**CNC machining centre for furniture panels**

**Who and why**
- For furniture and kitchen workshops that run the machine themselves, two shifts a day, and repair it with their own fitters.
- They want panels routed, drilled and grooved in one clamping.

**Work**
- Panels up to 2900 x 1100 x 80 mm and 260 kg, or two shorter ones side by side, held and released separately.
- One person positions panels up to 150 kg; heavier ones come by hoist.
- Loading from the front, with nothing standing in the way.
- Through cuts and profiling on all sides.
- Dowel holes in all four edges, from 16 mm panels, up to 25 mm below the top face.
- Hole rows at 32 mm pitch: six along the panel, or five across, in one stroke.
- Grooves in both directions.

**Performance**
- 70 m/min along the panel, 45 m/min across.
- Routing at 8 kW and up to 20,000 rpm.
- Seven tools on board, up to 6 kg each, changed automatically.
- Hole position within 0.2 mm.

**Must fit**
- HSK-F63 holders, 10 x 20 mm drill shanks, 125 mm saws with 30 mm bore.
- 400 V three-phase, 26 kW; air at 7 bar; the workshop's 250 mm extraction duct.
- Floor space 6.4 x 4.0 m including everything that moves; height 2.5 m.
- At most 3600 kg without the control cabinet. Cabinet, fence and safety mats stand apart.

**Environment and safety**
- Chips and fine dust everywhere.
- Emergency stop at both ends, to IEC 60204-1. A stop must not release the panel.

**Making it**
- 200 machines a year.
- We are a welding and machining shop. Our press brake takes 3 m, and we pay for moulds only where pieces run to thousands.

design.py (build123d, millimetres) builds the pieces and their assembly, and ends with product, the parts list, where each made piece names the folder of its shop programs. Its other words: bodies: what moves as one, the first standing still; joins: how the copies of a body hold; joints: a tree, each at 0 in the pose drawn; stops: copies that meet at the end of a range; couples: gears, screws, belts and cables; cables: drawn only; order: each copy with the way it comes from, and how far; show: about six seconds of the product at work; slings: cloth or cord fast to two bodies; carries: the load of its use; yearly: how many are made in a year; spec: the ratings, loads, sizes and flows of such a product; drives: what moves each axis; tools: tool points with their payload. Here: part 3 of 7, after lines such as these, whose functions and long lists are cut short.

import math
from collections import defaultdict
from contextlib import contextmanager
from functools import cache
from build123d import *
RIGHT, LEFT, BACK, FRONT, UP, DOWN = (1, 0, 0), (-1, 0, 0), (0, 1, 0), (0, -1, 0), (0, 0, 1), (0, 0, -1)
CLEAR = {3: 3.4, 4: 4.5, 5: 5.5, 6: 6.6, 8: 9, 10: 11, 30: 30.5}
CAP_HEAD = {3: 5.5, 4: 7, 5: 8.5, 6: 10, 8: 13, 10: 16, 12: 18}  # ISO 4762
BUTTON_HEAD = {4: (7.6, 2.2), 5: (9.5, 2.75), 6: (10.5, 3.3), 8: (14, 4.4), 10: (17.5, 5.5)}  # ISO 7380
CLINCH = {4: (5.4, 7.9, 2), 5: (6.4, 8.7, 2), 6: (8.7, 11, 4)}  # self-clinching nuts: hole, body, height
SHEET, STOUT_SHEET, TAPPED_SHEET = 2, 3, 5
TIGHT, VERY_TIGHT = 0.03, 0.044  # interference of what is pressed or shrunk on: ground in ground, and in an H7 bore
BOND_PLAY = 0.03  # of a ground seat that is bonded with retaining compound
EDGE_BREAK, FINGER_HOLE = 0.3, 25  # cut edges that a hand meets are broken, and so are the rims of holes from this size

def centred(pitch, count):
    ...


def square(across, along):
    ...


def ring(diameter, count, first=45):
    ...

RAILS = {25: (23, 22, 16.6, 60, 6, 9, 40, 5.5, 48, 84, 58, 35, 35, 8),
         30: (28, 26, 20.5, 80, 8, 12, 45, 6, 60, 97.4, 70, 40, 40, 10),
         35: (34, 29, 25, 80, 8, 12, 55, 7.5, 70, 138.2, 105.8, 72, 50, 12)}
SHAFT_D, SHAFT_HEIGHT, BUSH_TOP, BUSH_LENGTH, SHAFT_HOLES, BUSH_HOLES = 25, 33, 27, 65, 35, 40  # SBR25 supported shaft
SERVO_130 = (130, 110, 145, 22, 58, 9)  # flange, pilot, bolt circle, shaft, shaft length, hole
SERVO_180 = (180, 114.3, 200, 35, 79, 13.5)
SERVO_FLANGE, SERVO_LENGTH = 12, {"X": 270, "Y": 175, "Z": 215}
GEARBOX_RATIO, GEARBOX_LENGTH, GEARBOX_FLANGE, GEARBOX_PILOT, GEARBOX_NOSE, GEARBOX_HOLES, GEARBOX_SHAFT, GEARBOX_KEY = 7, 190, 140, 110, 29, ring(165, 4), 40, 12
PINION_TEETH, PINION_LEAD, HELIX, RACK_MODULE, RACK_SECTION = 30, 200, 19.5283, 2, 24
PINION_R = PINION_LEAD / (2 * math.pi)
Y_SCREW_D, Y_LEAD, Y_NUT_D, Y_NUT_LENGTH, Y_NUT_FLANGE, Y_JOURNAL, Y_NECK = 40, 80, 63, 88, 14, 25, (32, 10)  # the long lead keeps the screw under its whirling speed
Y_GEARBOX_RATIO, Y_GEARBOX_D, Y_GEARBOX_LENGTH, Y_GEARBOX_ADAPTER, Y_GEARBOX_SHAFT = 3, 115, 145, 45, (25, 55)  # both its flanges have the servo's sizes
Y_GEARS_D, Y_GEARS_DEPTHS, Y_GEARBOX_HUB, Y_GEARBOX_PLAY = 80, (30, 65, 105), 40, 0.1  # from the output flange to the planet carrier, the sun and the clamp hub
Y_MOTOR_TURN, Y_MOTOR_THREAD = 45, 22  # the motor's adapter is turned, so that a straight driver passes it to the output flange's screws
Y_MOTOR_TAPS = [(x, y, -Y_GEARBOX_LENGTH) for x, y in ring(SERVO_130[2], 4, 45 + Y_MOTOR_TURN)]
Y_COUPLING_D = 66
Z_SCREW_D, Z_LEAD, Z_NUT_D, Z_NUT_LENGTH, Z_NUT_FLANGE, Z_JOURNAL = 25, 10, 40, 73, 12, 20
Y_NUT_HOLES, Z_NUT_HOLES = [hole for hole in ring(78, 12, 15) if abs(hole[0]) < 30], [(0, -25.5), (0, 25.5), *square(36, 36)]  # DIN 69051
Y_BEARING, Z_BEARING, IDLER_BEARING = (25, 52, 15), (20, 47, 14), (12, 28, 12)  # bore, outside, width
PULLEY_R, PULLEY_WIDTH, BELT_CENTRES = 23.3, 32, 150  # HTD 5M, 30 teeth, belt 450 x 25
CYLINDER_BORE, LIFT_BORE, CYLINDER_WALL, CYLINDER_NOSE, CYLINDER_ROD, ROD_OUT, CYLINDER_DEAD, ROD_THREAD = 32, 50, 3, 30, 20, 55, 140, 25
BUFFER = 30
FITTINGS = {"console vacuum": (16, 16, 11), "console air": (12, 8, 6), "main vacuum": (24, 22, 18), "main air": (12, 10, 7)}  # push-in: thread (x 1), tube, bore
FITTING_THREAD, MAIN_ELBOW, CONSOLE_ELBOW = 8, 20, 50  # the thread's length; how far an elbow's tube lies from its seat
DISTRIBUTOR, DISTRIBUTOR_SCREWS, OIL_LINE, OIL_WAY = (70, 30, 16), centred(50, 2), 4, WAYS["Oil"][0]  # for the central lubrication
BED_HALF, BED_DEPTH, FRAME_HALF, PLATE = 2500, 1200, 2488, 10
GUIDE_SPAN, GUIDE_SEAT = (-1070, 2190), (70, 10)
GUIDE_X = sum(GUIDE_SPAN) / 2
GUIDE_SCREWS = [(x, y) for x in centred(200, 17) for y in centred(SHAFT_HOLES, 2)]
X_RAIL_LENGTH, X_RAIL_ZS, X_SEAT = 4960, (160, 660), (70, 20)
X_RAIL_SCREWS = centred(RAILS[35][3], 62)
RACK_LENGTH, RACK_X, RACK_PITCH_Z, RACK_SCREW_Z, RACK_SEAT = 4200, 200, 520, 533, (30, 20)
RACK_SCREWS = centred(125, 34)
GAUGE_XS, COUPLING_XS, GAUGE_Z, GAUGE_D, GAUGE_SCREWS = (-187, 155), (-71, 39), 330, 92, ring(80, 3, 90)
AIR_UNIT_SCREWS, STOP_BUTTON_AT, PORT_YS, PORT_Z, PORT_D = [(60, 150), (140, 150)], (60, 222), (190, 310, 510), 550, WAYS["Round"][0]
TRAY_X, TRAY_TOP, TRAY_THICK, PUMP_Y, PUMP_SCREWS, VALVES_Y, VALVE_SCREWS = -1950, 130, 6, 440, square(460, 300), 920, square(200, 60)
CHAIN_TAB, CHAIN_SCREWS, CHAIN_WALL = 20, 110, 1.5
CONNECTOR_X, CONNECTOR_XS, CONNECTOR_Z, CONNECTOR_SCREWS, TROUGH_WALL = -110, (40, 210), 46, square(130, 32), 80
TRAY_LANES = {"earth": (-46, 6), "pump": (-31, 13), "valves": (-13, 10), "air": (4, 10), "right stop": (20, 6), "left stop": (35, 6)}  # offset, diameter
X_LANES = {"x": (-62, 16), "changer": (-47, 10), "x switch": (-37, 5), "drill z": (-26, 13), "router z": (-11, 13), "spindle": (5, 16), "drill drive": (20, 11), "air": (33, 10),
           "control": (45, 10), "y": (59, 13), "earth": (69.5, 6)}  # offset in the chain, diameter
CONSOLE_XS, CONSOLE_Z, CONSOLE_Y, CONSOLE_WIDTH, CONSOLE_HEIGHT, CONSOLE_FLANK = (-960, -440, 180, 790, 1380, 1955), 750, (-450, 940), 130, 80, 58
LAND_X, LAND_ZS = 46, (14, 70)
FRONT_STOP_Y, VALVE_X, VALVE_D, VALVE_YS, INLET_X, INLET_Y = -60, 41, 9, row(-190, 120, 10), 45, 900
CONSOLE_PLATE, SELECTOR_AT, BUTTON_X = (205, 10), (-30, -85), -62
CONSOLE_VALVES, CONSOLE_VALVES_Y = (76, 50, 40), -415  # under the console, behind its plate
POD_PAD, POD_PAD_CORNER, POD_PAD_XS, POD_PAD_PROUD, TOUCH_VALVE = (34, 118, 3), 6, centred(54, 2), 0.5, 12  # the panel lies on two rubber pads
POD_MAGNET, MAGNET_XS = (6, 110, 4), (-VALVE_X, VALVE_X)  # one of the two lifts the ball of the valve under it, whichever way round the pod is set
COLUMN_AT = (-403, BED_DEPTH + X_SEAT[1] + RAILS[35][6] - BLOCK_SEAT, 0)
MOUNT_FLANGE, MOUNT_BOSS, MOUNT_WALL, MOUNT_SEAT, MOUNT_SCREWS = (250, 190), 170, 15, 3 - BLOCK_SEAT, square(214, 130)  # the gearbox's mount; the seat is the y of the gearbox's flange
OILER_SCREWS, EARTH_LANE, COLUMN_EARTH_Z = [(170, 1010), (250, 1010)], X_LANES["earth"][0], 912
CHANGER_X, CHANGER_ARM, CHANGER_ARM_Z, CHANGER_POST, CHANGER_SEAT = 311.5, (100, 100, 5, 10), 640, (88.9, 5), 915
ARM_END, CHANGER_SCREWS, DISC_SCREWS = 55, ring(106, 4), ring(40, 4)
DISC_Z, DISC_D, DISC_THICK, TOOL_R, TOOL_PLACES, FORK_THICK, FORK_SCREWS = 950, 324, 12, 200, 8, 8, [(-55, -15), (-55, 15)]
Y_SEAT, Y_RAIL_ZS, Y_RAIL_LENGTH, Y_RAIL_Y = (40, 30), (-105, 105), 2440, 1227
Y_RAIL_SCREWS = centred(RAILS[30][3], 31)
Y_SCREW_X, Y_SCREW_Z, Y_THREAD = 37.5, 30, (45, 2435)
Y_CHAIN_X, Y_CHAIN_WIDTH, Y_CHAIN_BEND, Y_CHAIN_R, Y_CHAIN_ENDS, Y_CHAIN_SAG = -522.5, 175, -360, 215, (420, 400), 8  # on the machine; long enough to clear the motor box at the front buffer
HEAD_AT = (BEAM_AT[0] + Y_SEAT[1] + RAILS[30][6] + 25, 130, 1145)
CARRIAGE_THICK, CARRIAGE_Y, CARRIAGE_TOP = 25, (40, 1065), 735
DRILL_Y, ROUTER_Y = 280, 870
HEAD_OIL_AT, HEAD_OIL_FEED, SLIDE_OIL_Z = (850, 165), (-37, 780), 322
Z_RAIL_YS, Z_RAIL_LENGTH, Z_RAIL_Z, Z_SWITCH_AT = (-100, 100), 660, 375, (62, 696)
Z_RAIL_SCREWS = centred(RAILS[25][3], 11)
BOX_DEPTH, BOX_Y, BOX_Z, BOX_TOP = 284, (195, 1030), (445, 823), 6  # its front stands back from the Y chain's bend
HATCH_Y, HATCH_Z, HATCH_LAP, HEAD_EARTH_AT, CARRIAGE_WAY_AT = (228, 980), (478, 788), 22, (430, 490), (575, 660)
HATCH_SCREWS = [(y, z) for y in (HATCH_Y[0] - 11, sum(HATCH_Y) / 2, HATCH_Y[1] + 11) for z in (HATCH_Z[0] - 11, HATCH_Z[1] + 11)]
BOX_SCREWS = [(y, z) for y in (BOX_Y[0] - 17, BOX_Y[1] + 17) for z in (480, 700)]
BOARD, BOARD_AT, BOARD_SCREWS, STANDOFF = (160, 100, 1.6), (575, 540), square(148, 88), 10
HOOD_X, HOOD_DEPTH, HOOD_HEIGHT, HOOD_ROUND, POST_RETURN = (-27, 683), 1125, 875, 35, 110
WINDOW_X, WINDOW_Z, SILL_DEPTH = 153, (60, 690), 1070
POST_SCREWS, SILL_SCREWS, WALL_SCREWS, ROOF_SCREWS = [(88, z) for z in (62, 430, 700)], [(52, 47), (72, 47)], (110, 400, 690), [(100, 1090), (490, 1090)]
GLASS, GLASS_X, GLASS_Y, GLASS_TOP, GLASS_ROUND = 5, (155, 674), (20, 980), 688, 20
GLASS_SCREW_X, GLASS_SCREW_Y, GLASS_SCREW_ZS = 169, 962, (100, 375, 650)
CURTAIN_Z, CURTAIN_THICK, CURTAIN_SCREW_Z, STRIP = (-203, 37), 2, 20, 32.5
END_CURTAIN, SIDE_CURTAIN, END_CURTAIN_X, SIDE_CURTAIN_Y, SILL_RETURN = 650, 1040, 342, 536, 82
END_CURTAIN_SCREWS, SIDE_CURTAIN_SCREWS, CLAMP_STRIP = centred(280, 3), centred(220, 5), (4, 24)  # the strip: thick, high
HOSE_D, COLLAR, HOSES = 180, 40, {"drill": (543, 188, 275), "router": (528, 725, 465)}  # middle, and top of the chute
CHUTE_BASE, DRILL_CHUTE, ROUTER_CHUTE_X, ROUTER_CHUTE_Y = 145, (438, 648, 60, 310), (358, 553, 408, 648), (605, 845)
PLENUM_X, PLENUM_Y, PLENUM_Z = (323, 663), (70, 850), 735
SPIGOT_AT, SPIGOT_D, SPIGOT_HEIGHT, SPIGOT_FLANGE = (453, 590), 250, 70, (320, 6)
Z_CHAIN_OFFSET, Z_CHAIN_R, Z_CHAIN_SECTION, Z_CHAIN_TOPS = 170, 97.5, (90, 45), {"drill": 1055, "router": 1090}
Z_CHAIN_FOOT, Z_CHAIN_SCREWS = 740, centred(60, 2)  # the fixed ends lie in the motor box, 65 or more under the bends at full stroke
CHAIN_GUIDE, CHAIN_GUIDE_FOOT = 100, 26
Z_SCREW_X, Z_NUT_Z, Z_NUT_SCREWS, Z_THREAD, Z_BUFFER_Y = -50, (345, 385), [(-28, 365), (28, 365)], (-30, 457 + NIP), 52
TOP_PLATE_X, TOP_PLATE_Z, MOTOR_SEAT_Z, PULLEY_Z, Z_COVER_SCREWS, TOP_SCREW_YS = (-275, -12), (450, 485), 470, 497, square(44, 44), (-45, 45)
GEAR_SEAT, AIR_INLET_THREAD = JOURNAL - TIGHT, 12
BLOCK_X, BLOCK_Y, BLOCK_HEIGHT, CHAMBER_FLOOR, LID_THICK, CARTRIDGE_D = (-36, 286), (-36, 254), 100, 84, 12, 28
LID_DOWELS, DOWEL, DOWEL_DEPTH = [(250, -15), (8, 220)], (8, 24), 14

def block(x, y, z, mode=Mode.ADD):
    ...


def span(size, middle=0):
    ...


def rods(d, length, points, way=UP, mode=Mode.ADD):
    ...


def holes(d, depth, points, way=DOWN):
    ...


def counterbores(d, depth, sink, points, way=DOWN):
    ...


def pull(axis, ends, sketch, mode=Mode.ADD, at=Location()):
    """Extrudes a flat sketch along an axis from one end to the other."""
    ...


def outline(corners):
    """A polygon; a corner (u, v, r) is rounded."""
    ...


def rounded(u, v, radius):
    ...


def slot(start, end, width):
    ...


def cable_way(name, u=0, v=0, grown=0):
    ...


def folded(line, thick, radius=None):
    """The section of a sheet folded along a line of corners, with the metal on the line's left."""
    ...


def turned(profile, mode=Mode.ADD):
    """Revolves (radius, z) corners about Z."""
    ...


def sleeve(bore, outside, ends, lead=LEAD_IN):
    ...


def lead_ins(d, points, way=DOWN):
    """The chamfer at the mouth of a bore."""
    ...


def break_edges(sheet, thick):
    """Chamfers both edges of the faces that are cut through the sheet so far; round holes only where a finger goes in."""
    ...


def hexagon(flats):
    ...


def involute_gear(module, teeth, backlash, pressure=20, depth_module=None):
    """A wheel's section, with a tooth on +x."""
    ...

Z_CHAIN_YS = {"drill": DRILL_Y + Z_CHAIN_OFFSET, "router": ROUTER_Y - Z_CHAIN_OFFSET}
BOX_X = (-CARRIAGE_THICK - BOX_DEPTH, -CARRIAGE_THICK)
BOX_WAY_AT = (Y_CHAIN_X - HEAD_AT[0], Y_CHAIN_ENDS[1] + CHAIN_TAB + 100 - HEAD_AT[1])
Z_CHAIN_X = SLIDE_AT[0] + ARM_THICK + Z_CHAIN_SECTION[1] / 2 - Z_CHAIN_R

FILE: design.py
Z_CHAIN_BACK, CHAIN_BLOCK = Z_CHAIN_X - Z_CHAIN_R - Z_CHAIN_SECTION[1] / 2 - 2, Z_CHAIN_R - Z_CHAIN_X - Z_CHAIN_SECTION[1] / 2 - CARRIAGE_THICK
CHAIN_GUIDE_SCREWS = [(-16, y) for y in centred(56, 2)]


@cache
def make_motor_box():
    (left, right), (front, rear) = BOX_X, BOX_Y
    with BuildPart() as box:
        pull("Z", (BOX_Z[0] + STOUT_SHEET, BOX_Z[1] - BOX_TOP), folded([(right - SHEET, rear + 30), (right - SHEET, rear), (left, rear), (left, front), (right - SHEET, front),
                (right - SHEET, front - 30)], SHEET))
        holes(CLEAR[6], SHEET, [(right, y, z) for y, z in BOX_SCREWS], LEFT)
        pull("X", (left, left + SHEET), rounded(HATCH_Y, HATCH_Z, 15), Mode.SUBTRACT)
        holes(CLINCH[5][0], SHEET, [(left, y, z) for y, z in HATCH_SCREWS], RIGHT)
        break_edges(box, SHEET)
    return box.part


@cache
def make_motor_box_hatch():
    """Opens the box for the board, the Z motors and their belts"""
    with BuildPart() as hatch:
        pull("X", (-SHEET, 0), rounded(*[(low - HATCH_LAP, high + HATCH_LAP) for low, high in (HATCH_Y, HATCH_Z)], 8))
        for y in [at + offset for at in (DRILL_Y + 30, ROUTER_Y) for offset in centred(25, 6)]:
            pull("X", (-SHEET, 0), slot((y, 560), (y, 740), 8), Mode.SUBTRACT)  # vents
        break_edges(hatch, SHEET)
        holes(CLEAR[5], SHEET, [(0, y, z) for y, z in HATCH_SCREWS], LEFT)
    return hatch.part


def box_plate(thick):
    pull("Z", (0, thick), rounded((BOX_X[0], BOX_X[1] - 3), BOX_Y, 2 * SHEET))


@cache
def make_motor_box_top():
    x, y = Y_CHAIN_X - HEAD_AT[0], Y_CHAIN_ENDS[1] + CHAIN_TAB - HEAD_AT[1]
    with BuildPart() as top:
        box_plate(BOX_TOP)
        pull("Z", (0, BOX_TOP), cable_way("Box", *BOX_WAY_AT), Mode.SUBTRACT)
        holes(6, BOX_TOP, [(x + u, y, 0) for u in centred(CHAIN_SCREWS, 2)], UP)
        for at in Z_CHAIN_YS.values():
            pull("Z", (0, BOX_TOP), rounded((Z_CHAIN_BACK, 0), span(Z_CHAIN_SECTION[0] + 4, at), 3), Mode.SUBTRACT)  # the chain's bend sinks into this notch
            holes(5, BOX_TOP, [(Z_CHAIN_BACK + u, at + v, 0) for u, v in CHAIN_GUIDE_SCREWS], UP)
        break_edges(top, BOX_TOP)
    return top.part


@cache
def make_chain_block():
    """Holds a Z chain's fixed end off the back of the carriage plate."""
    with BuildPart() as spacer:
        block((-CHAIN_BLOCK, 0), span(Z_CHAIN_SECTION[0]), span(30))
        holes(CLEAR[6], CHAIN_BLOCK, [(0, y, 0) for y in Z_CHAIN_SCREWS], LEFT)
    return spacer.part


@cache
def make_chain_guide():
    """Keeps a Z chain's standing leg upright, and is open on the side to which it bends; x = 0 is the inside of its back."""
    half, deep = Z_CHAIN_SECTION[0] / 2 + 2, Z_CHAIN_SECTION[1] + 4
    with BuildPart() as guide:
        pull("Z", (12, CHAIN_GUIDE), folded([(deep, -half), (0, -half), (0, half), (deep, half)], SHEET))
        pull("Y", span(2 * half - 12), folded([(-CHAIN_GUIDE_FOOT, 0), (0, 0), (0, 20)], SHEET))
        holes(CLEAR[5], SHEET, [(x, y, SHEET) for x, y in CHAIN_GUIDE_SCREWS])
    return guide.part


@cache
def make_motor_box_floor():
    with BuildPart() as floor:
        box_plate(STOUT_SHEET)
        for x in centred(30, 6):
            pull("Z", (0, STOUT_SHEET), slot((sum(BOX_X) / 2 + x, DRILL_Y - 70), (sum(BOX_X) / 2 + x, DRILL_Y + 70), 8), Mode.SUBTRACT)  # vents
        holes(OIL_WAY, STOUT_SHEET, [(*HEAD_OIL_FEED, 0)], UP)
        break_edges(floor, STOUT_SHEET)
    return floor.part


@cache
def make_head_board():
    with BuildPart() as board:
        block(span(BOARD[0]), span(BOARD[1]), (0, BOARD[2]))
        holes(3.2, BOARD[2], [(x, y, 0) for x, y in BOARD_SCREWS], UP)
    return board.part


FLOOR_Z = (WINDOW_Z[0] - STOUT_SHEET, WINDOW_Z[0])
ROOF_UNDER = HOOD_HEIGHT - SHEET


@cache
def make_hood_sill():
    right, t = HOOD_X[1], TAPPED_SHEET
    with BuildPart() as sill:
        pull("Z", (0, FLOOR_Z[0]), folded([(0, SILL_RETURN), (0, SHEET), (right, SHEET), (right, SILL_DEPTH), (4, SILL_DEPTH)], t))
        holes(CLEAR[6], t, [(0, y, z) for y, z in SILL_SCREWS], RIGHT)
        ends = [([(END_CURTAIN_X + x, y, CURTAIN_SCREW_Z) for x in END_CURTAIN_SCREWS], way) for y, way in ((SHEET, BACK), (SILL_DEPTH, FRONT))]
        for points, way in [*ends, ([(right, SIDE_CURTAIN_Y + y, CURTAIN_SCREW_Z) for y in SIDE_CURTAIN_SCREWS], LEFT)]:
            holes(5, t, points, way)
            lead_ins(5, points, way)
        break_edges(sill, t)
    return sill.part


@cache
def make_hood_floor():
    """Open to the left round the drill block and the router, so that it slides on from the right."""
    right, r = HOOD_X[1], 2 * TAPPED_SHEET
    with BuildPart() as floor:
        pull("Z", FLOOR_Z, outline([(0, SHEET, r), (right, SHEET, r), (right, SILL_DEPTH, r), (0, SILL_DEPTH), (0, 1010), (345, 1010, 15), (345, 730, 15), (0, 730),
                                    (0, 470), (430, 470, 15), (430, 70, 15), (0, 70)]))
        pull("Z", FLOOR_Z, rounded((DRILL_CHUTE[0] + 12, DRILL_CHUTE[1] - 12), (DRILL_CHUTE[2] + 45, DRILL_CHUTE[3] - 12), 15), Mode.SUBTRACT)
        pull("Z", FLOOR_Z, rounded((ROUTER_CHUTE_X[0] + 12, ROUTER_CHUTE_X[1] - 12), (ROUTER_CHUTE_Y[0] + 12, ROUTER_CHUTE_Y[1] - 12), 15), Mode.SUBTRACT)
        break_edges(floor, STOUT_SHEET)
    return floor.part


@cache
def make_hood_rear_wall():
    t, side = STOUT_SHEET, GLASS_X[1] - GLASS
    rear = CARRIAGE_Y[1] + t
    with BuildPart() as wall:
        pull("Z", (WINDOW_Z[0], ROOF_UNDER - 14), folded([(side, 940), (side, 985), (side - rear + 985, rear), (-CARRIAGE_THICK, rear)], t))
        pull("X", (30, 560), folded([(rear, 800), (rear, ROOF_UNDER - t), (rear + 40, ROOF_UNDER - t)], t))
        block((-CARRIAGE_THICK, 30), (rear - t, rear), (BOX_Z[1] - 8, ROOF_UNDER), Mode.SUBTRACT)
        holes(CLEAR[6], t, [(-CARRIAGE_THICK / 2, rear, z) for z in WALL_SCREWS], FRONT)
        holes(CLINCH[5][0], t, [(side, GLASS_SCREW_Y, z) for z in GLASS_SCREW_ZS], LEFT)
        holes(CLINCH[6][0], t, [(x, y, ROOF_UNDER) for x, y in ROOF_SCREWS])
        break_edges(wall, t)
    return wall.part

@cache
def make_glazing_post():
    with BuildPart() as post:
        pull("Z", (0, GLASS_TOP - WINDOW_Z[0]), folded([(-22, 32), (-22, 0), (12, 0)], TAPPED_SHEET))
        holes(5, TAPPED_SHEET, [(0, 0, z - WINDOW_Z[0]) for z in GLASS_SCREW_ZS], BACK)
    return post.part


@cache
def make_glazing():
    """With its six screws out, it draws out to the right."""
    with BuildPart() as pane:
        pull("Z", (WINDOW_Z[0], GLASS_TOP), folded([(GLASS_X[0], GLASS_Y[0]), (GLASS_X[1], GLASS_Y[0]), (GLASS_X[1], GLASS_Y[1])], GLASS, GLASS_ROUND))
        holes(6.6, GLASS, [(GLASS_SCREW_X, GLASS_Y[0], z) for z in GLASS_SCREW_ZS], BACK)
        holes(6.6, GLASS, [(GLASS_X[1], GLASS_SCREW_Y, z) for z in GLASS_SCREW_ZS], LEFT)
    return pane.part


@cache
def make_hood_front():
    """The post left of the window, and the band that runs round above it."""
    (left, right), bend = HOOD_X, 2 * SHEET + 0.5  # cuts beside a bend stay clear of it
    with BuildPart() as hood:
        pull("Z", (0, ROOF_UNDER), folded([(left, POST_RETURN), (left, 0), (right, 0), (right, HOOD_DEPTH), (left + bend, HOOD_DEPTH)], SHEET))
        block((WINDOW_X - bend, right), (0, HOOD_DEPTH), (0, WINDOW_Z[1]), Mode.SUBTRACT)
        block(HOOD_X, (POST_RETURN + 1, HOOD_DEPTH), (0, WINDOW_Z[1]), Mode.SUBTRACT)
        pull("Z", (WINDOW_Z[0] + 2, WINDOW_Z[1] - 4), folded([(100, 0), (WINDOW_X, 0), (WINDOW_X, GLASS_Y[0] - 2)], SHEET))  # the jamb
        block((left, left + bend), (0, POST_RETURN), (BOX_Z[1] - 2, ROOF_UNDER), Mode.SUBTRACT)
        pull("Y", (0, HOOD_DEPTH), outline([(right + 1, -1), (right + 1, ROOF_UNDER), (left + SHEET, ROOF_UNDER, HOOD_ROUND - SHEET), (left + SHEET, BOX_Z[1] - 1),
                                            (left - 1, BOX_Z[1] - 1), (left - 1, -1)]), Mode.INTERSECT)
        holes(CLEAR[6], SHEET, [(left, y, z) for y, z in POST_SCREWS], RIGHT)
        break_edges(hood, SHEET)
    return hood.part


@cache
def make_hood_roof():
    left, right = HOOD_X
    with BuildPart() as roof:
        pull("Y", (0, HOOD_DEPTH), folded([(right, HOOD_HEIGHT), (left, HOOD_HEIGHT), (left, BOX_Z[1])], SHEET, HOOD_ROUND - SHEET))
        for y in Z_CHAIN_YS.values():
            pull("Z", (BOX_Z[1], HOOD_HEIGHT), rounded((left - 20, 142), span(Z_CHAIN_SECTION[0] + 14, y), 8), Mode.SUBTRACT)
        break_edges(roof, SHEET)
        holes(SPIGOT_D - 2 * SHEET, SHEET, [(*SPIGOT_AT, HOOD_HEIGHT)])
        holes(CLEAR[6], SHEET, [(x, y, HOOD_HEIGHT) for x, y in ROOF_SCREWS])
    return roof.part


def shell(d, high):
    rods(d, high, [(0, 0, 0)])
    holes(d - 2 * SHEET, high, [(0, 0, high)])


@cache
def make_spigot():
    with BuildPart() as spigot:
        shell(SPIGOT_D, SPIGOT_HEIGHT - SPIGOT_FLANGE[1])
        chamfer(spigot.edges().filter_by(GeomType.CIRCLE), EDGE_BREAK)
    return spigot.part


@cache
def make_spigot_flange():
    with BuildPart() as flange:
        rods(*SPIGOT_FLANGE, [(0, 0, 0)])
        break_edges(flange, SPIGOT_FLANGE[1])
        holes(SPIGOT_D - 2 * SHEET, SPIGOT_FLANGE[1], [(0, 0, 0)], UP)
    return flange.part


@cache
def make_hose_collar():
    with BuildPart() as collar:
        shell(HOSE_D, COLLAR)
    return collar.part


@cache
def make_plenum():
    left, right = PLENUM_X
    with BuildPart() as plenum:
        pull("Y", PLENUM_Y, folded([(left, ROOF_UNDER), (left, PLENUM_Z), (right, PLENUM_Z), (right, ROOF_UNDER)], SHEET))
        holes(HOSE_D - 2 * SHEET, SHEET, [(x, y, PLENUM_Z) for x, y, _ in HOSES.values()], UP)
    return plenum.part


@cache
def make_plenum_end():
    with BuildPart() as end:
        pull("Y", span(SHEET), rounded(span(PLENUM_X[1] - PLENUM_X[0]), (0, ROOF_UNDER - PLENUM_Z), 2 * SHEET))
    return end.part


CHUTE_FACET = 45
CHUTE_INLET, CHUTE_INLET_Z, CHUTE_INLETS = (30, 40), 135, (350, 275)  # x on the front wall, y on the right one
CHUTE_WING_X, SKIRT_TOP, SKIRT_END, SKIRT_SLITS, SKIRT_SLIT = 183, 130, 435, (290, 145), (6, 60)


@cache
def make_drill_chute():
    """The chute's front and right walls, with the wing that screens the drill block."""
    (left, right, front, rear), floor, top = DRILL_CHUTE, WINDOW_Z[0], HOSES["drill"][2]
    with BuildPart() as chute:
        pull("Z", (floor, 460), folded([(CHUTE_WING_X, front), (right - CHUTE_FACET, front), (right, front + CHUTE_FACET), (right, rear)], SHEET))
        pull("Y", (front, rear), outline([(CHUTE_WING_X, floor), (right + 1, floor), (right + 1, top), (left, top), (313, 435), (262, 455, 5), (252, CHUTE_BASE + 10),
                                          (CHUTE_WING_X, CHUTE_BASE)]), Mode.INTERSECT)
        for axis, wall, at in zip("YX", (front, right - SHEET), CHUTE_INLETS):
            pull(axis, (wall, wall + SHEET), outline([*[(u, CHUTE_INLET_Z) for u in span(CHUTE_INLET[0], at)], (at, CHUTE_INLET_Z + CHUTE_INLET[1])]), Mode.SUBTRACT)  # air inlet
    return chute.part


@cache
def make_chute_skirt():
    """Laps the foot of the drill chute, and runs on beside the drill block."""
    (_, right, front, _), floor, (wide, high) = DRILL_CHUTE, WINDOW_Z[0], SKIRT_SLIT
    with BuildPart() as skirt:
        pull("Z", (floor, SKIRT_TOP), folded([(right, SKIRT_END), (right, front + CHUTE_FACET), (right - CHUTE_FACET, front), (CHUTE_WING_X, front)], SHEET, 2 * SHEET))
        block(span(wide, SKIRT_SLITS[0]), (front - SHEET, front), (floor, floor + high), Mode.SUBTRACT)
        block((right, right + SHEET), span(wide, SKIRT_SLITS[1]), (floor, floor + high), Mode.SUBTRACT)
    return skirt.part


@cache
def make_drill_chute_back():
    left, right, front, rear = DRILL_CHUTE
    with BuildPart() as chute:
        pull("Z", (WINDOW_Z[0], HOSES["drill"][2]), folded([(right - SHEET, rear), (left, rear), (left, front + SHEET)], SHEET))
    return chute.part


@cache
def make_drill_chute_lid():
    (left, right, front, rear), (x, y, _) = DRILL_CHUTE, HOSES["drill"]
    corners = [(left, front), (right - CHUTE_FACET, front), (right, front + CHUTE_FACET), (right, rear), (left, rear)]
    with BuildPart() as lid:
        pull("Z", (0, SHEET), outline([(u - x, v - y) for u, v in corners]))
        holes(HOSE_D - 2 * SHEET, SHEET, [(0, 0, SHEET)])
    return lid.part


ROUTER_CHUTE_TOP = HOSES["router"][2]
ROUTER_CHUTE_RIGHT = [(ROUTER_CHUTE_X[1], WINDOW_Z[0]), (ROUTER_CHUTE_X[1], CHUTE_BASE), (ROUTER_CHUTE_X[3], ROUTER_CHUTE_TOP - 65), (ROUTER_CHUTE_X[3], ROUTER_CHUTE_TOP)]
ROUTER_CHUTE_LEFT = [(ROUTER_CHUTE_X[2], ROUTER_CHUTE_TOP), (ROUTER_CHUTE_X[2], ROUTER_CHUTE_TOP - 65), (ROUTER_CHUTE_X[0], CHUTE_BASE), (ROUTER_CHUTE_X[0], WINDOW_Z[0])]
ROUTER_CHUTE_INSIDE = ROUTER_CHUTE_Y[1] - ROUTER_CHUTE_Y[0] - 2 * SHEET


@cache
def make_router_chute_side():
    with BuildPart() as side:
        pull("Y", span(SHEET), outline(ROUTER_CHUTE_RIGHT + ROUTER_CHUTE_LEFT))
    return side.part


@cache
def make_router_chute_right():
    with BuildPart() as wall:
        pull("Y", span(ROUTER_CHUTE_INSIDE), folded(ROUTER_CHUTE_RIGHT, SHEET))
    return wall.part


@cache
def make_router_chute_left():
    with BuildPart() as wall:
        pull("Y", span(ROUTER_CHUTE_INSIDE), folded(ROUTER_CHUTE_LEFT, SHEET))
    return wall.part


@cache
def make_router_chute_lid():
    with BuildPart() as lid:
        block(span(ROUTER_CHUTE_X[3] - ROUTER_CHUTE_X[2]), span(ROUTER_CHUTE_Y[1] - ROUTER_CHUTE_Y[0]), (0, SHEET))
        holes(HOSE_D - 2 * SHEET, SHEET, [(0, 0, SHEET)])
    return lid.part


def curtain(length, screws):
    """A soft sheet slit into strips below the hood's rim; z = 0 is the row of screws. The slits lie off centre, so that a second sheet, turned round, covers them."""
    low, top = (z - CURTAIN_SCREW_Z for z in CURTAIN_Z)
    with BuildSketch() as sheet:
        with Locations((0, (low + top) / 2)):
            Rectangle(length, top - low)
        with Locations(*[(x + STRIP / 4, low - CURTAIN_SCREW_Z) for x in centred(STRIP, round(length / STRIP) - 1)]):
            Rectangle(2, -low, align=(Align.CENTER, Align.MIN), mode=Mode.SUBTRACT)
    pull("Y", (0, CURTAIN_THICK), sheet.sketch)
    holes(CLEAR[5], CURTAIN_THICK, [(x, 0, 0) for x in screws], BACK)


def clamp_strip(length, screws):
    block(span(length), (0, CLAMP_STRIP[0]), span(CLAMP_STRIP[1]))
    holes(CLEAR[5], CLAMP_STRIP[0], [(x, 0, 0) for x in screws], BACK)


@cache
def make_end_curtain():
    with BuildPart() as part:
        curtain(END_CURTAIN, END_CURTAIN_SCREWS)
    return part.part


@cache
def make_side_curtain():
    with BuildPart() as part:
        curtain(SIDE_CURTAIN, SIDE_CURTAIN_SCREWS)
    return part.part


@cache
def make_end_clamp_strip():
    with BuildPart() as strip:
        clamp_strip(END_CURTAIN, END_CURTAIN_SCREWS)
    return strip.part


@cache
def make_side_clamp_strip():
    with BuildPart() as strip:
        clamp_strip(SIDE_CURTAIN, SIDE_CURTAIN_SCREWS)
    return strip.part


@cache
def make_curtain_packer():
    """Carries the left curtain on along the carriage plate, in line with the sill's return."""
    with BuildPart() as packer:
        block((0, TAPPED_SHEET), (SILL_RETURN + 2 - SIDE_CURTAIN_Y, SIDE_CURTAIN / 2), span(24))
        holes(CLEAR[5], TAPPED_SHEET, [(0, y, 0) for y in SIDE_CURTAIN_SCREWS], RIGHT)
    return packer.part


# ==== Bought parts, drawn simply to their makers' sizes

def socket(d, top, flats):
    pull("Z", (top - 0.5 * d, top), hexagon(flats), Mode.SUBTRACT)


def shank(d, length):
    return [(0, -length), (d / 2 - 0.6, -length), (d / 2, 0.6 - length)]


@cache
def make_cap_screw(d, length):
    r = CAP_HEAD[d] / 2
    with BuildPart() as screw:
        turned([*shank(d, length), (d / 2, 0), (r, 0), (r, 0.9 * d), (r - 0.1 * d, d), (0, d)])
        socket(d, d, 0.8 * d)
    return screw.part


@cache
def make_button_screw(d, length):
    r, high = BUTTON_HEAD[d][0] / 2, BUTTON_HEAD[d][1]
    with BuildPart() as screw:
        turned([*shank(d, length), (d / 2, 0), (r, 0), (r, 0.15 * high), (0.8 * r, 0.65 * high), (0.45 * r, high), (0, high)])
        socket(0.7 * d, high, 0.6 * d)
    return screw.part


@cache
def make_countersunk_screw(d, length):
    with BuildPart() as screw:
        turned([*shank(d, length), (d / 2, -0.62 * d), (1.12 * d, 0), (0, 0)])
        socket(0.8 * d, 0, 0.6 * d)
    return screw.part


@cache
def make_nut(d, flats, high):
    with BuildPart() as nut:
        pull("Z", (0, high), hexagon(flats))
        Hole(d / 2)
    return nut.part


@cache
def make_clinch_nut(d):
    hole, body, high = CLINCH[d]
    with BuildPart() as nut:
        turned([(d / 2, -0.9), (hole / 2, -0.9), (hole / 2, 0), (body / 2, 0), (body / 2, high), (d / 2, high)])
    return nut.part


@cache
def make_insert_nut():
    with BuildPart() as nut:
        pull("Z", (0, 6.8), hexagon(13))
        rods(12.2, 9.2, [(0, 0, 0)])
        Hole(4)
    return nut.part


@cache
def make_lock_nut(d, outside, high):
    with BuildPart() as nut:
        sleeve(d, outside, (0, high))
        with PolarLocations(outside / 2, 4):
            Box(4, 5, 2 * high, mode=Mode.SUBTRACT)
    return nut.part


@cache
def make_ring(bore, outside, high):
    with BuildPart() as part:
        rods(outside, high, [(0, 0, 0)])
        Hole(bore / 2)
    return part.part


def race(bearing):
    return round(bearing[0] + 0.32 * (bearing[1] - bearing[0]), 1)


def make_inner_ring(bearing):
    return make_ring(bearing[0], race(bearing), bearing[2])


def make_outer_ring(bearing):
    return make_ring(race(bearing) + 0.1, bearing[1], bearing[2])


def rail_section(size, play=0.0):
    wide, high, waist = RAILS[size][:3]
    w, n = wide / 2 + play, waist / 2 + play
    side = [(w, -play), (w, high * 0.45), (n, high * 0.58), (n, high * 0.68), (w, high * 0.8), (w, high * 0.95 + play), (w - high * 0.05, high + play)]
    return outline(side + [(-y, z) for y, z in side[::-1]])


def rail(size, length, screws):
    _, high, _, _, d, sink = RAILS[size][:6]
    pull("X", span(length), rail_section(size))
    counterbores(d, high, sink, [(x, 0, high) for x in screws])


@cache
def make_x_rail():
    with BuildPart() as part:
        rail(35, X_RAIL_LENGTH, X_RAIL_SCREWS)
    return part.part


@cache
def make_y_rail():
    with BuildPart() as part:
        rail(30, Y_RAIL_LENGTH, Y_RAIL_SCREWS)
    return part.part


@cache
def make_z_rail():
    with BuildPart() as part:
        rail(25, Z_RAIL_LENGTH, Z_RAIL_SCREWS)
    return part.part


@cache
def make_rail_block(size):
    d, _, high, gap, wide, long, steel, along, beside, deep = RAILS[size][4:]
    with BuildPart() as part:
        block(span(steel), span(wide), (gap, high))
        block(span(long), span(wide - 2), (gap, high - 2))  # end caps with wipers
        pull("X", span(long), rail_section(size, 0.05), Mode.SUBTRACT)
        holes(d, deep, [(x, y, high) for x, y in square(along, beside)])
    return part.part


@cache
def make_console_guide():
    with BuildPart() as guide:
        pull("X", span(GUIDE_SPAN[1] - GUIDE_SPAN[0]), outline([(-27.5, 0), (27.5, 0), (27.5, 6), (10.5, 6), (4, 14), (4, 24), (-4, 24), (-4, 14), (-10.5, 6), (-27.5, 6)]))
        rods(SHAFT_D, GUIDE_SPAN[1] - GUIDE_SPAN[0], [(GUIDE_SPAN[0] - GUIDE_X, 0, SHAFT_HEIGHT)], RIGHT)
        holes(CLEAR[6], 6, [(x, y, 6) for x, y in GUIDE_SCREWS])
    return guide.part


def open_bush(long, bore, screws):
    block(span(long), span(60), (-15, BUSH_TOP))
    holes(bore, long, [(-long / 2, 0, 0)], RIGHT)
    block(span(long), span(14), (-15, 0), Mode.SUBTRACT)
    holes(6, 12, [(x, y, BUSH_TOP) for x, y in screws])


@cache
def make_ball_bush():
    with BuildPart() as bush:
        open_bush(BUSH_LENGTH, SHAFT_D + 0.08, square(BUSH_HOLES, BUSH_HOLES))
    return bush.part


@cache
def make_guide_clamp():
    """Springs shut it on the shaft, and air opens it."""
    with BuildPart() as clamp:
        open_bush(45, SHAFT_D - 0.04, [(0, y) for y in centred(BUSH_HOLES, 2)])
    return clamp.part


RACK_ANGLE = math.degrees(math.atan(math.tan(math.radians(20)) / math.cos(math.radians(HELIX))))
TOOTH_PITCH, PINION_WIDTH = PINION_LEAD / PINION_TEETH, RACK_SECTION - 2


@cache
def make_rack():
    """Teeth down; z = 0 is the pitch line."""
    slope, skew, half = math.tan(math.radians(RACK_ANGLE)), math.tan(math.radians(HELIX)), TOOTH_PITCH / 4 - 0.05
    tip, root, back = -RACK_MODULE, 1.25 * RACK_MODULE, RACK_SECTION - RACK_MODULE
    middles = centred(TOOTH_PITCH, round(RACK_LENGTH / TOOTH_PITCH) + 1)
    teeth = [(x + side * (half + z * slope) - skew * RACK_SECTION / 2, -RACK_SECTION / 2, z) for x in middles for side, z in ((-1, root), (-1, tip), (1, tip), (1, root))]
    section = Face(Wire.make_polygon([*teeth, (*teeth[-1][:2], back), (*teeth[0][:2], back)]))
    with BuildPart() as rack:
        add(Solid.extrude(section, (skew * RACK_SECTION, RACK_SECTION, 0)))
        counterbores(6, RACK_SECTION, 7, [(x, RACK_SECTION / 2, RACK_SCREW_Z - RACK_PITCH_Z) for x in RACK_SCREWS], FRONT)
    return rack.part


@cache
def make_pinion():
    twist = math.degrees(PINION_WIDTH * math.tan(math.radians(HELIX)) / PINION_R)
    section = Pos(0, 0, -PINION_WIDTH / 2) * Rot(0, 0, -twist / 2) * involute_gear(TOOTH_PITCH / math.pi, PINION_TEETH, 0.15, RACK_ANGLE, RACK_MODULE)
    with BuildPart() as pinion:
        add(Solid.extrude_linear_with_rotation(section, (0, 0, 0), (0, 0, PINION_WIDTH), twist))
        Hole((GEARBOX_SHAFT + BOND_PLAY) / 2)
        block((0, GEARBOX_SHAFT / 2 + 3.3), span(GEARBOX_KEY), span(PINION_WIDTH), Mode.SUBTRACT)
    return pinion.part


def octagon(flats, diagonal):
    corner = diagonal / math.sqrt(2) - flats / 2
    side = [(flats / 2, -corner), (flats / 2, corner), (corner, flats / 2), (-corner, flats / 2)]
    return outline(side + [(-u, -v) for u, v in side])


@cache
def make_servo(axis):
    """Stator with encoder, and on Z with its brake; the shaft points up."""
    flange, pilot, circle, shaft, _, hole = SERVO_180 if axis == "X" else SERVO_130
    length = SERVO_LENGTH[axis]
    with BuildPart() as motor:
        pull("Z", (-SERVO_FLANGE, 0), rounded(span(flange), span(flange), 10))
        pull("Z", (45 - length, -SERVO_FLANGE), octagon(flange, circle - 2 * hole - 1))
        rods(0.8 * flange, 45, [(0, 0, -length)])
        rods(pilot, 3, [(0, 0, 0)])
        rods(28, flange / 2 + 25, [(0, 0, 65 - length)], RIGHT)  # keyed hybrid plug
        holes(0.55 * flange, length - 70, [(0, 0, -20)])
        holes(shaft + 0.1, 23, [(0, 0, 3)])
        holes(hole, SERVO_FLANGE, [(x, y, 0) for x, y in ring(circle, 4)])
    return motor.part


@cache
def make_servo_rotor(axis):
    flange, _, _, shaft, out, _ = SERVO_180 if axis == "X" else SERVO_130
    with BuildPart() as rotor:
        rods(0.55 * flange - 0.1, SERVO_LENGTH[axis] - 70.1, [(0, 0, -20.05)], DOWN)
        rods(shaft, out + 25, [(0, 0, -25)])
        if axis == "Z":
            block((0, shaft / 2 + 2.5), span(6), (out - 28, out - 3))  # key
    return rotor.part


GEARBOX_OUT = COLUMN_AT[1] + MOUNT_SEAT - BED_DEPTH - RACK_SEAT[1] - 1
SHAFT_END = GEARBOX_OUT - 0.5  # short of the pinion's face, so that the washer clamps it


@cache
def make_gearbox_case():
    flange, pilot, circle = SERVO_180[:3]
    with BuildPart() as case:
        pull("Z", (-22, 0), rounded(span(GEARBOX_FLANGE), span(GEARBOX_FLANGE), 12))
        rods(GEARBOX_PILOT, GEARBOX_NOSE, [(0, 0, 0)])  # houses the outer taper roller bearing
        rods(GEARBOX_FLANGE - 4, GEARBOX_LENGTH, [(0, 0, 0)], DOWN)
        pull("Z", (-GEARBOX_LENGTH, 45 - GEARBOX_LENGTH), rounded(span(flange), span(flange), 10))
        holes(GEARBOX_SHAFT + 10.1, GEARBOX_NOSE + 30, [(0, 0, GEARBOX_NOSE)])
        holes(80, 120, [(0, 0, -30)])
        holes(56, 40, [(0, 0, -GEARBOX_LENGTH)], UP)
        holes(pilot + 0.05, 4, [(0, 0, -GEARBOX_LENGTH)], UP)
        holes(10, 20, [(x, y, 0) for x, y in GEARBOX_HOLES])
        holes(12, 24, [(x, y, -GEARBOX_LENGTH) for x, y in ring(circle, 4)], UP)
    return case.part


@cache
def make_gearbox_output():
    with BuildPart() as shaft:
        rods(79.9, 60, [(0, 0, -30.05)], DOWN)  # planet carrier
        rods(GEARBOX_SHAFT, SHAFT_END + 35, [(0, 0, -35)])
        rods(GEARBOX_SHAFT + 10, GEARBOX_OUT - PINION_WIDTH + 35, [(0, 0, -35)])  # the journal, and the pinion's shoulder
        block((-GEARBOX_SHAFT / 2 - 3, -7), span(GEARBOX_KEY), (GEARBOX_OUT - PINION_WIDTH, SHAFT_END))  # key
        holes(10, 22, [(0, 0, SHAFT_END)])
    return shaft.part


@cache
def make_gearbox_input():
    with BuildPart() as hub:
        rods(79.9, 59.8, [(0, 0, -90.15)], DOWN)
        rods(55.9, 45, [(0, 0, 5 - GEARBOX_LENGTH)])
        holes(SERVO_180[3], SERVO_180[4] + 2, [(0, 0, -GEARBOX_LENGTH)], UP)
    return hub.part


@cache
def make_y_gearbox_case():
    """z = 0 is the output flange's face."""
    flange, pilot, circle, _, _, hole = SERVO_130
    plate, back = rounded(span(flange), span(flange), 10), -Y_GEARBOX_LENGTH
    with BuildPart() as case:
        pull("Z", (-SERVO_FLANGE, 0), plate)
        rods(pilot, 3, [(0, 0, 0)])
        rods(Y_GEARBOX_D, Y_GEARBOX_LENGTH, [(0, 0, 0)], DOWN)
        pull("Z", (back, back + Y_GEARBOX_ADAPTER), Rot(0, 0, Y_MOTOR_TURN) * plate)
        Hole((Y_GEARBOX_SHAFT[0] + Y_GEARBOX_PLAY) / 2)
        holes(Y_GEARS_D, Y_GEARS_DEPTHS[2] - Y_GEARS_DEPTHS[0], [(0, 0, -Y_GEARS_DEPTHS[0])])
        holes(Y_GEARBOX_HUB, Y_GEARBOX_LENGTH - Y_GEARS_DEPTHS[2], [(0, 0, back)], UP)
        holes(pilot + 0.05, 4, [(0, 0, back)], UP)
        lead_ins(pilot + 0.05, [(0, 0, back)], UP)
        holes(hole, SERVO_FLANGE, [(x, y, 0) for x, y in ring(circle, 4)])
        holes(8, Y_MOTOR_THREAD, Y_MOTOR_TAPS, UP)
    return case.part


@cache
def make_y_gearbox_output():
    (d, out), (start, end) = Y_GEARBOX_SHAFT, Y_GEARS_DEPTHS[:2]
    with BuildPart() as shaft:
        rods(Y_GEARS_D - Y_GEARBOX_PLAY, end - start - Y_GEARBOX_PLAY, [(0, 0, Y_GEARBOX_PLAY / 2 - end)])  # planet carrier
        rods(d, out + (start + end) / 2, [(0, 0, out)], DOWN)
    return shaft.part


@cache
def make_y_gearbox_input():
    start, end = Y_GEARS_DEPTHS[1:]
    with BuildPart() as hub:
        rods(Y_GEARS_D - Y_GEARBOX_PLAY, end - start - Y_GEARBOX_PLAY, [(0, 0, Y_GEARBOX_PLAY / 2 - end)])
        rods(Y_GEARBOX_HUB - Y_GEARBOX_PLAY, Y_GEARBOX_LENGTH - end, [(0, 0, 5 - Y_GEARBOX_LENGTH)])
        holes(SERVO_130[3], SERVO_130[4] + 2, [(0, 0, -Y_GEARBOX_LENGTH)], UP)
        lead_ins(SERVO_130[3], [(0, 0, 5 - Y_GEARBOX_LENGTH)], UP)
    return hub.part


@cache
def make_y_ball_screw():
    """z = 0 is the shoulder at the fixed bearings."""
    thread, r, j = Y_THREAD[1] - Y_THREAD[0], Y_SCREW_D / 2, Y_JOURNAL / 2
    groove, neck, run_out = thread + Y_BEARING[2], Y_NECK[0] / 2, Y_NECK[1]
    with BuildPart() as screw:
        turned([(0, -87), (9.5, -87), (10, -86.5), (10, -53), (j, -53), (j, 0), (neck, 0), (neck, run_out), (r, run_out), (r, thread - run_out), (neck, thread - run_out),
                (neck, thread), (j, thread), (j, groove), (11.95, groove), (11.95, groove + 1.3), (j, groove + 1.3), (j, thread + 19.5), (j - 0.5, thread + 20), (0, thread + 20)])
    return screw.part


Z_KEY = (6, 6, 20)
Z_KEY_Z = PULLEY_Z + PULLEY_WIDTH / 2


@cache
def make_z_ball_screw():
    thread, r, j = Z_THREAD[1] - Z_THREAD[0], Z_SCREW_D / 2, Z_JOURNAL / 2
    with BuildPart() as screw:
        turned([(0, -84), (j - 0.5, -84), (j, -83.5), (j, 0), (r, 0), (r, thread - 1), (r - 1, thread), (0, thread)])
        block((j - 3.5, j), span(Z_KEY[1] - TIGHT), span(Z_KEY[2], Z_THREAD[1] - Z_KEY_Z), Mode.SUBTRACT)
    return screw.part


@cache
def make_z_key():
    with BuildPart() as key:
        Box(*Z_KEY)
    return key.part


def ball_nut(screw, d, length, flange, outside, flats, hole, screws):
    rods(outside, flange, [(0, 0, 0)], DOWN)
    block(span(flats), span(outside), (-flange, 0), Mode.INTERSECT)
    rods(d, length, [(0, 0, 0)])
    Hole(screw / 2)
    holes(hole, flange, [(x, y, 0) for x, y in screws])


@cache
def make_y_ball_nut():
    with BuildPart() as nut:
        ball_nut(Y_SCREW_D, Y_NUT_D - 0.04, Y_NUT_LENGTH, Y_NUT_FLANGE, 93, 70, CLEAR[8], Y_NUT_HOLES)
    return nut.part


@cache
def make_z_ball_nut():
    with BuildPart() as nut:
        ball_nut(Z_SCREW_D, Z_NUT_D - 0.04, Z_NUT_LENGTH, Z_NUT_FLANGE, 62, 48, CLEAR[6], Z_NUT_HOLES)
    return nut.part


@cache
def make_y_coupling():
    r, bore = Y_COUPLING_D / 2, Y_GEARBOX_SHAFT[0] / 2
    with BuildPart() as coupling:
        turned([(10, 0), (r, 0), (r, 18), (r - 4, 18), (r - 4, 42), (r, 42), (r, 60), (bore, 60), (bore, 28), (10, 28)])
    return coupling.part


@cache
def make_pulley(bore):
    with BuildPart() as pulley:
        turned([(bore / 2, 0), (27, 0), (27, 2), (PULLEY_R, 2), (PULLEY_R, PULLEY_WIDTH - 2), (27, PULLEY_WIDTH - 2), (27, PULLEY_WIDTH), (bore / 2, PULLEY_WIDTH)])
        block((0, bore / 2 + 2.8), span(6), (0, PULLEY_WIDTH), Mode.SUBTRACT)
    return pulley.part


@cache
def make_z_belt():
    with BuildPart() as belt:
        pull("Z", span(25), slot((-BELT_CENTRES, 0), (0, 0), 2 * PULLEY_R + 4))
        pull("Z", span(25), slot((-BELT_CENTRES, 0), (0, 0), 2 * PULLEY_R), Mode.SUBTRACT)
    return belt.part


@cache
def make_rubber_buffer():
    with BuildPart() as buffer:
        turned([*shank(8, 14), (4, 0), (BUFFER / 2, 0), (BUFFER / 2, BUFFER, 2), (0, BUFFER)])
    return buffer.part


SWITCH_LENGTH, SWITCH_GAP = 105, 1.5


@cache
def make_limit_switch():
    """Inductive; z = 0 is its face."""
    with BuildPart() as switch:
        turned([(0, 0), (5, 0), (6, 1), (6, SWITCH_LENGTH - 8), (5, SWITCH_LENGTH - 8), (5, SWITCH_LENGTH), (0, SWITCH_LENGTH)])
    return switch.part


PISTON, NOSE_LENGTH, PORT_OUT, REED_SWITCH = (30, 60), 26, 33, (14, 16, 40)


def cylinder_port(stroke, end, bore=CYLINDER_BORE):
    """Where a hose meets the cylinder: end 0 is at the rod, 1 at the far end."""
    return PORT_OUT + (bore - CYLINDER_BORE) / 2, 0, 15 - stroke - CYLINDER_DEAD if end else -15


@cache
def make_air_cylinder(stroke, bore=CYLINDER_BORE):
    """With a threaded nose; z = 0 is the nose's shoulder."""
    r, low = bore / 2 + CYLINDER_WALL, -stroke - CYLINDER_DEAD
    with BuildPart() as barrel:
        turned([(0, low), (r, low), (r, low + 30), (r - 2, low + 30), (r - 2, -30), (r, -30), (r, 0), (CYLINDER_NOSE / 2, 0), (CYLINDER_NOSE / 2, NOSE_LENGTH - 1),
                (CYLINDER_NOSE / 2 - 1, NOSE_LENGTH),
                (CYLINDER_ROD / 2 + 0.05, NOSE_LENGTH), (CYLINDER_ROD / 2 + 0.05, -PISTON[0]), (bore / 2, -PISTON[0]), (bore / 2, -PISTON[1] - stroke), (0, -PISTON[1] - stroke)])
        rods(13, PORT_OUT - CYLINDER_BORE / 2 - CYLINDER_WALL + 2, [cylinder_port(stroke, end, bore) for end in (0, 1)], LEFT)  # push-in fittings
    return barrel.part


def reed_at(stroke, bore=CYLINDER_BORE):
    """The middle of the switch whose upper end sees the piston drawn in."""
    return (bore + REED_SWITCH[0]) / 2 + CYLINDER_WALL - 2, 0, -stroke - PISTON[1] - REED_SWITCH[2] / 4


@cache
def make_reed_switch(bore=CYLINDER_BORE):
    """Its band clip holds it on the barrel, on the side of the ports; z = 0 is its middle."""
    deep, wide, long = REED_SWITCH
    barrel = bore + 2 * CYLINDER_WALL - 4
    with BuildPart() as switch:
        pull("X", (barrel / 2 - 2, barrel / 2 + deep), rounded(span(wide), span(long), 3))
        rods(barrel + 1.6, 10, [(0, 0, -5)])
        holes(barrel, long, [(0, 0, long / 2)])
    return switch.part


@cache
def make_piston_rod(stroke, bore=CYLINDER_BORE):
    """Drawn in."""
    r, low = CYLINDER_ROD / 2, -PISTON[1] - stroke
    with BuildPart() as rod:
        turned([(0, low), (bore / 2 - 0.05, low), (bore / 2 - 0.05, -PISTON[0] - stroke), (r, -PISTON[0] - stroke), (r, ROD_OUT), (5, ROD_OUT), (5, ROD_OUT - ROD_THREAD), (0, ROD_OUT - ROD_THREAD)])
    return rod.part


@cache
def make_levelling_foot():
    with BuildPart() as foot:
        turned([(0, 0), (40, 0), (40, 8), (16, 20), (8, 20), (8, 97), (7, 98), (0, 98)])
        pull("Z", (20, 29), hexagon(19))
    return foot.part


PUMP_INLET = (250, 0, 330)


@cache
def make_vacuum_pump():
    with BuildPart() as pump:
        block(span(500), span(340), (0, 10))
        pull("X", (-20, 340), rounded(span(260), (10, 300), 40))
        rods(230, 340, [(-20, 0, 150)], LEFT)  # motor
        block((-250, -130), span(110), (250, 310))  # terminal box
        rods(50, 40, [PUMP_INLET], DOWN)
        holes(CLEAR[10], 10, [(x, y, 0) for x, y in PUMP_SCREWS], UP)
    return pump.part


@cache
def make_vacuum_valves():
    with BuildPart() as valves:
        block(span(220), span(80), (0, 6))
        block(span(170), span(80), (0, 130))
        rods(44, 50, [(x, 0, 130) for x in centred(80, 2)])
        holes(CLEAR[6], 6, [(x, y, 0) for x, y in VALVE_SCREWS], UP)
    return valves.part


@cache
def make_base_connector():
    with BuildPart() as connector:
        pull("Z", (0, 4), rounded(span(140), span(43), 5))
        pull("Z", (4, 29), rounded(span(120), span(43), 8))
        holes(CLEAR[4], 4, [(x, y, 0) for x, y in CONNECTOR_SCREWS], UP)
    return connector.part


@cache
def make_air_unit():
    """Filter, regulator and pressure switch, with an R 1/2 inlet; on x = 0."""
    with BuildPart() as unit:
        block((0, 4), (48, 152), (100, 162))
        block((4, 48), (52, 148), (95, 138))
        for y in (76, 124):
            rods(40, 70, [(26, y, 95)], DOWN)
            rods(12, 85, [(26, y, 95)], DOWN)
        rods(28, 40, [(30, 100, 138)])
        holes(CLEAR[5], 4, [(0, y, z) for y, z in AIR_UNIT_SCREWS], RIGHT)
    return unit.part


@cache
def make_stop_button():
    with BuildPart() as button:
        turned([(0, -45), (9, -45), (9, -16), (11, -16), (11, 0), (14, 0), (14, 14), (20, 14), (20, 22, 4), (0, 24)])
    return button.part


@cache
def make_air_knob():
    with BuildPart() as knob:
        turned([(0, -34), (6.5, -34), (6.5, -12), (8, -12), (8, 0), (13, 0), (13, 6), (11, 8), (10, 24, 2), (0, 24)])
    return knob.part


@cache
def make_gauge_case():
    with BuildPart() as gauge:
        turned([(0, -46), (5, -46), (5, -34), (32, -34), (32, 0), (GAUGE_D / 2, 0), (GAUGE_D / 2, 10, 3), (28, 10), (28, 6), (0, 6)])
        holes(CLEAR[4], 10, [(x, y, 10) for x, y in GAUGE_SCREWS])
        holes(8, 6, [(x, y, 10) for x, y in GAUGE_SCREWS])
    return gauge.part


@cache
def make_gauge_dial():
    with BuildPart() as dial:
        rods(56, 2, [(0, 0, 6)])
        rods(8, 3, [(0, 0, 6)])
        pull("Z", (8, 9), outline([(-1.5, -1.5), (1.5, 1.5), (-17, 17)]))
        with Locations((0, 0, 8)), PolarLocations(24, 11, -45, 297):
            Box(5, 0.8, 0.8, mode=Mode.SUBTRACT)
    return dial.part


@cache
def make_hose_coupling():
    with BuildPart() as coupling:
        turned([(0, -24), (6, -24), (6, -14), (8, -14), (8, 0), (15, 0), (15, 22), (13, 26), (0, 26)])
        pull("Z", (0, 7), hexagon(32))
        Hole(4)
    return coupling.part


def fitting_reach(kind):
    """From a straight fitting's seat, or an elbow's axis, to the mouth."""
    return FITTINGS[kind][1] + 20


@cache
def make_fitting(kind, elbow=0):
    """A push-in fitting; an elbow's tube leaves toward -x at that height."""
    d, tube, bore = FITTINGS[kind]
    body, reach = max(d + 5, tube + 8), fitting_reach(kind)
    start, way = ((0, 0, elbow), LEFT) if elbow else ((0, 0, 0), UP)
    with BuildPart() as fitting:
        rods(d, FITTING_THREAD, [(0, 0, 0)], DOWN)
        pull("Z", (0, 6), hexagon(body + 1))
        if elbow:
            block(span(body), span(body), (6, elbow + body / 2))
        rods(body - 1, reach - 3, [start], way)
        rods(tube + 4, reach, [start], way)  # release ring
        holes(bore, reach, [start], way)
        holes(bore + 0.5 * bool(elbow), elbow + FITTING_THREAD + bore / 2 + 1, [(0, 0, -FITTING_THREAD)], UP)
    return fitting.part

@cache
def make_console_valves():
    """z = 0 is the console's underside; the hoses and leads meet its rear face."""
    wide, long, high = CONSOLE_VALVES
    with BuildPart() as valves:
        block(span(2 * CONSOLE_FLANK - 4), span(long), (-5, 0))
        block(span(wide), span(long), (-high, 0))
        holes(CLEAR[6], 5, [(x, 0, 0) for x in centred(2 * LAND_X, 2)])
    return valves.part


TOUCH_PORTS = centred(6.4, 2)


@cache
def make_touch_valve():
    """Shut until a panel presses its pin down, 2 from where it stands; z = 0 is the floor of the pod's recess."""
    with BuildPart() as valve:
        turned([(0, -10), (TOUCH_VALVE / 2, -10), (TOUCH_VALVE / 2, 0), (7.5, 0), (7.5, 1), (1, 1), (1, POD_PAD[2] + 2), (0, POD_PAD[2] + 2)])
        holes(3.5, 11, [(x, 0, 1) for x in TOUCH_PORTS])
    return valve.part


@cache
def make_oil_distributor():
    long, wide, high = DISTRIBUTOR
    with BuildPart() as distributor:
        block(span(long), span(wide), (0, high))
        holes(CLEAR[5], high, [(x, 0, high) for x in DISTRIBUTOR_SCREWS])
    return distributor.part


@cache
def make_dowel():
    r, long = DOWEL[0] / 2, DOWEL[1]
    with BuildPart() as dowel:
        turned([(0, 0), (r - 0.4, 0), (r, 1.5), (r, long - 1.5), (r - 0.4, long), (0, long)])
    return dowel.part


AIR_SPIGOT, AIR_INLET_HEIGHT = (6, 106), 20  # a cartridge's hollow shaft: its diameter and top


@cache
def make_air_inlet():
    """z = 0 is the lid's top."""
    r = AIR_INLET_THREAD / 2
    with BuildPart() as inlet:
        turned([(0, -LID_THICK), (r, -LID_THICK), (r, 0), (7, 0), (7, 12), (4.5, 12), (4.5, AIR_INLET_HEIGHT), (0, AIR_INLET_HEIGHT)])
        holes(AIR_SPIGOT[0] + 0.06, AIR_SPIGOT[1] - BLOCK_HEIGHT + 1, [(0, 0, -LID_THICK)], UP)
        Hole(1.5)
    return inlet.part


@cache
def make_grease_nipple():
    with BuildPart() as nipple:
        turned([(0, -5.5), (3, -5.5), (3, 3), (2.45, 4.4), (2.45, 5.8), (3.25, 6.8), (3.25, 7.9), (1.6, 10.5), (0, 10.5)])
        pull("Z", (0, 3), hexagon(7))
    return nipple.part


EARTH_PALM, EARTH_BARREL = 2, (20.5, 0, 3.4)


@cache
def make_earth_lug():
    with BuildPart() as lug:
        pull("Z", (0, EARTH_PALM), slot((0, 0), (8, 0), 11))
        rods(6.7, 9, [EARTH_BARREL], LEFT)
        Hole(3.2)
    return lug.part


@cache
def make_pod_magnet():
    with BuildPart() as magnet:
        block(span(POD_MAGNET[0]), span(POD_MAGNET[1]), (0, POD_MAGNET[2]))
    return magnet.part


@cache
def make_tube_plug(section):
    wide, high, wall, corner = section
    with BuildPart() as plug:
        pull("Z", (0, 4), rounded(span(wide), span(high), corner))
        pull("Z", (-14, 0), rounded(span(wide - 2 * wall + 0.08), span(high - 2 * wall + 0.08), corner - wall + 0.04))  # over its ribs
    return plug.part


@cache
def make_grommet(name, deep):
    with BuildPart() as grommet:
        pull("Z", (-deep, 0), cable_way(name, grown=0.3))
        pull("Z", (0, 2), cable_way(name, grown=3))
        pull("Z", (-deep, 2), cable_way(name, grown=-2), Mode.SUBTRACT)
    return grommet.part


def entry_plate(name, lanes):
    """Shuts an opening in stout sheet, and grips each cable in a hole of its own."""
    pull("Z", (-STOUT_SHEET, 0), cable_way(name, grown=0.3))
    pull("Z", (0, 6), cable_way(name, grown=3))
    for lane, d in lanes.values():
        holes(d + 0.2, STOUT_SHEET + 6, [(lane, 0, 6)])


@cache
def make_trough_grommet():
    with BuildPart() as plate:
        entry_plate("Trough", TRAY_LANES)
    return plate.part


@cache
def make_terminal_grommet():
    with BuildPart() as plate:
        entry_plate("Column", X_LANES)
    return plate.part


@cache
def make_console_handle():
    with BuildPart() as handle:
        pull("X", (BUTTON_X, LAND_X + 10), rounded((-42, -24), span(22), 7))
        rods(20, 32, [(x, 0, 0) for x in centred(2 * LAND_X, 2)], FRONT)
        rods(30, 26, [(BUTTON_X, -18, 0)], FRONT)
        counterbores(6, 44, 26, [(x, -44, 0) for x in centred(2 * LAND_X, 2)], BACK)
    return handle.part


@cache
def make_release_button():
    with BuildPart() as button:
        turned([(0, 0), (9, 0), (9, 6, 2), (0, 6)])
    return button.part


@cache
def make_pod_valve():
    with BuildPart() as valve:
        turned([(3, -17), ((VALVE_D + VERY_TIGHT) / 2, -17), ((VALVE_D + VERY_TIGHT) / 2, 0), (2, 0), (2, -4), (3, -4)])
    return valve.part


@cache
def make_oiler():
    with BuildPart() as oiler:
        block((-4, 0), span(104), (-14, 50))
        block((-70, -4), span(56), (0, 50))
        rods(62, 90, [(-37, 0, 50)])
        rods(10, 40, [(-37, 0, 140)])
        rods(30, 14, [(-37, 0, 180)])
        holes(CLEAR[6], 4, [(0, y, 0) for y in centred(OILER_SCREWS[1][0] - OILER_SCREWS[0][0], 2)], LEFT)
    return oiler.part


CHANGER_OUT = DISC_Z - CHANGER_SEAT


@cache
def make_changer_drive():
    with BuildPart() as drive:
        turned([(0, -200), (36.4, -200), (36.4, 0), (60, 0), (60, 10), (45, 10), (45, 30), (31.55, 30), (31.55, 5), (35, 5), (35, -10), (0, -10)])
        holes(CLEAR[6], 10, [(x, y, 10) for x, y in CHANGER_SCREWS])
    return drive.part


@cache
def make_changer_output():
    with BuildPart() as output:
        turned([(0, -9.95), (34.95, -9.95), (34.95, 4.95), (31.5, 4.95), (31.5, CHANGER_OUT), (9.98, CHANGER_OUT), (9.98, CHANGER_OUT + 6), (0, CHANGER_OUT + 6)])
        holes(6, 16, [(x, y, CHANGER_OUT) for x, y in DISC_SCREWS])
    return output.part


HOLDER_LENGTH, CUTTER_OUT = 75, 75
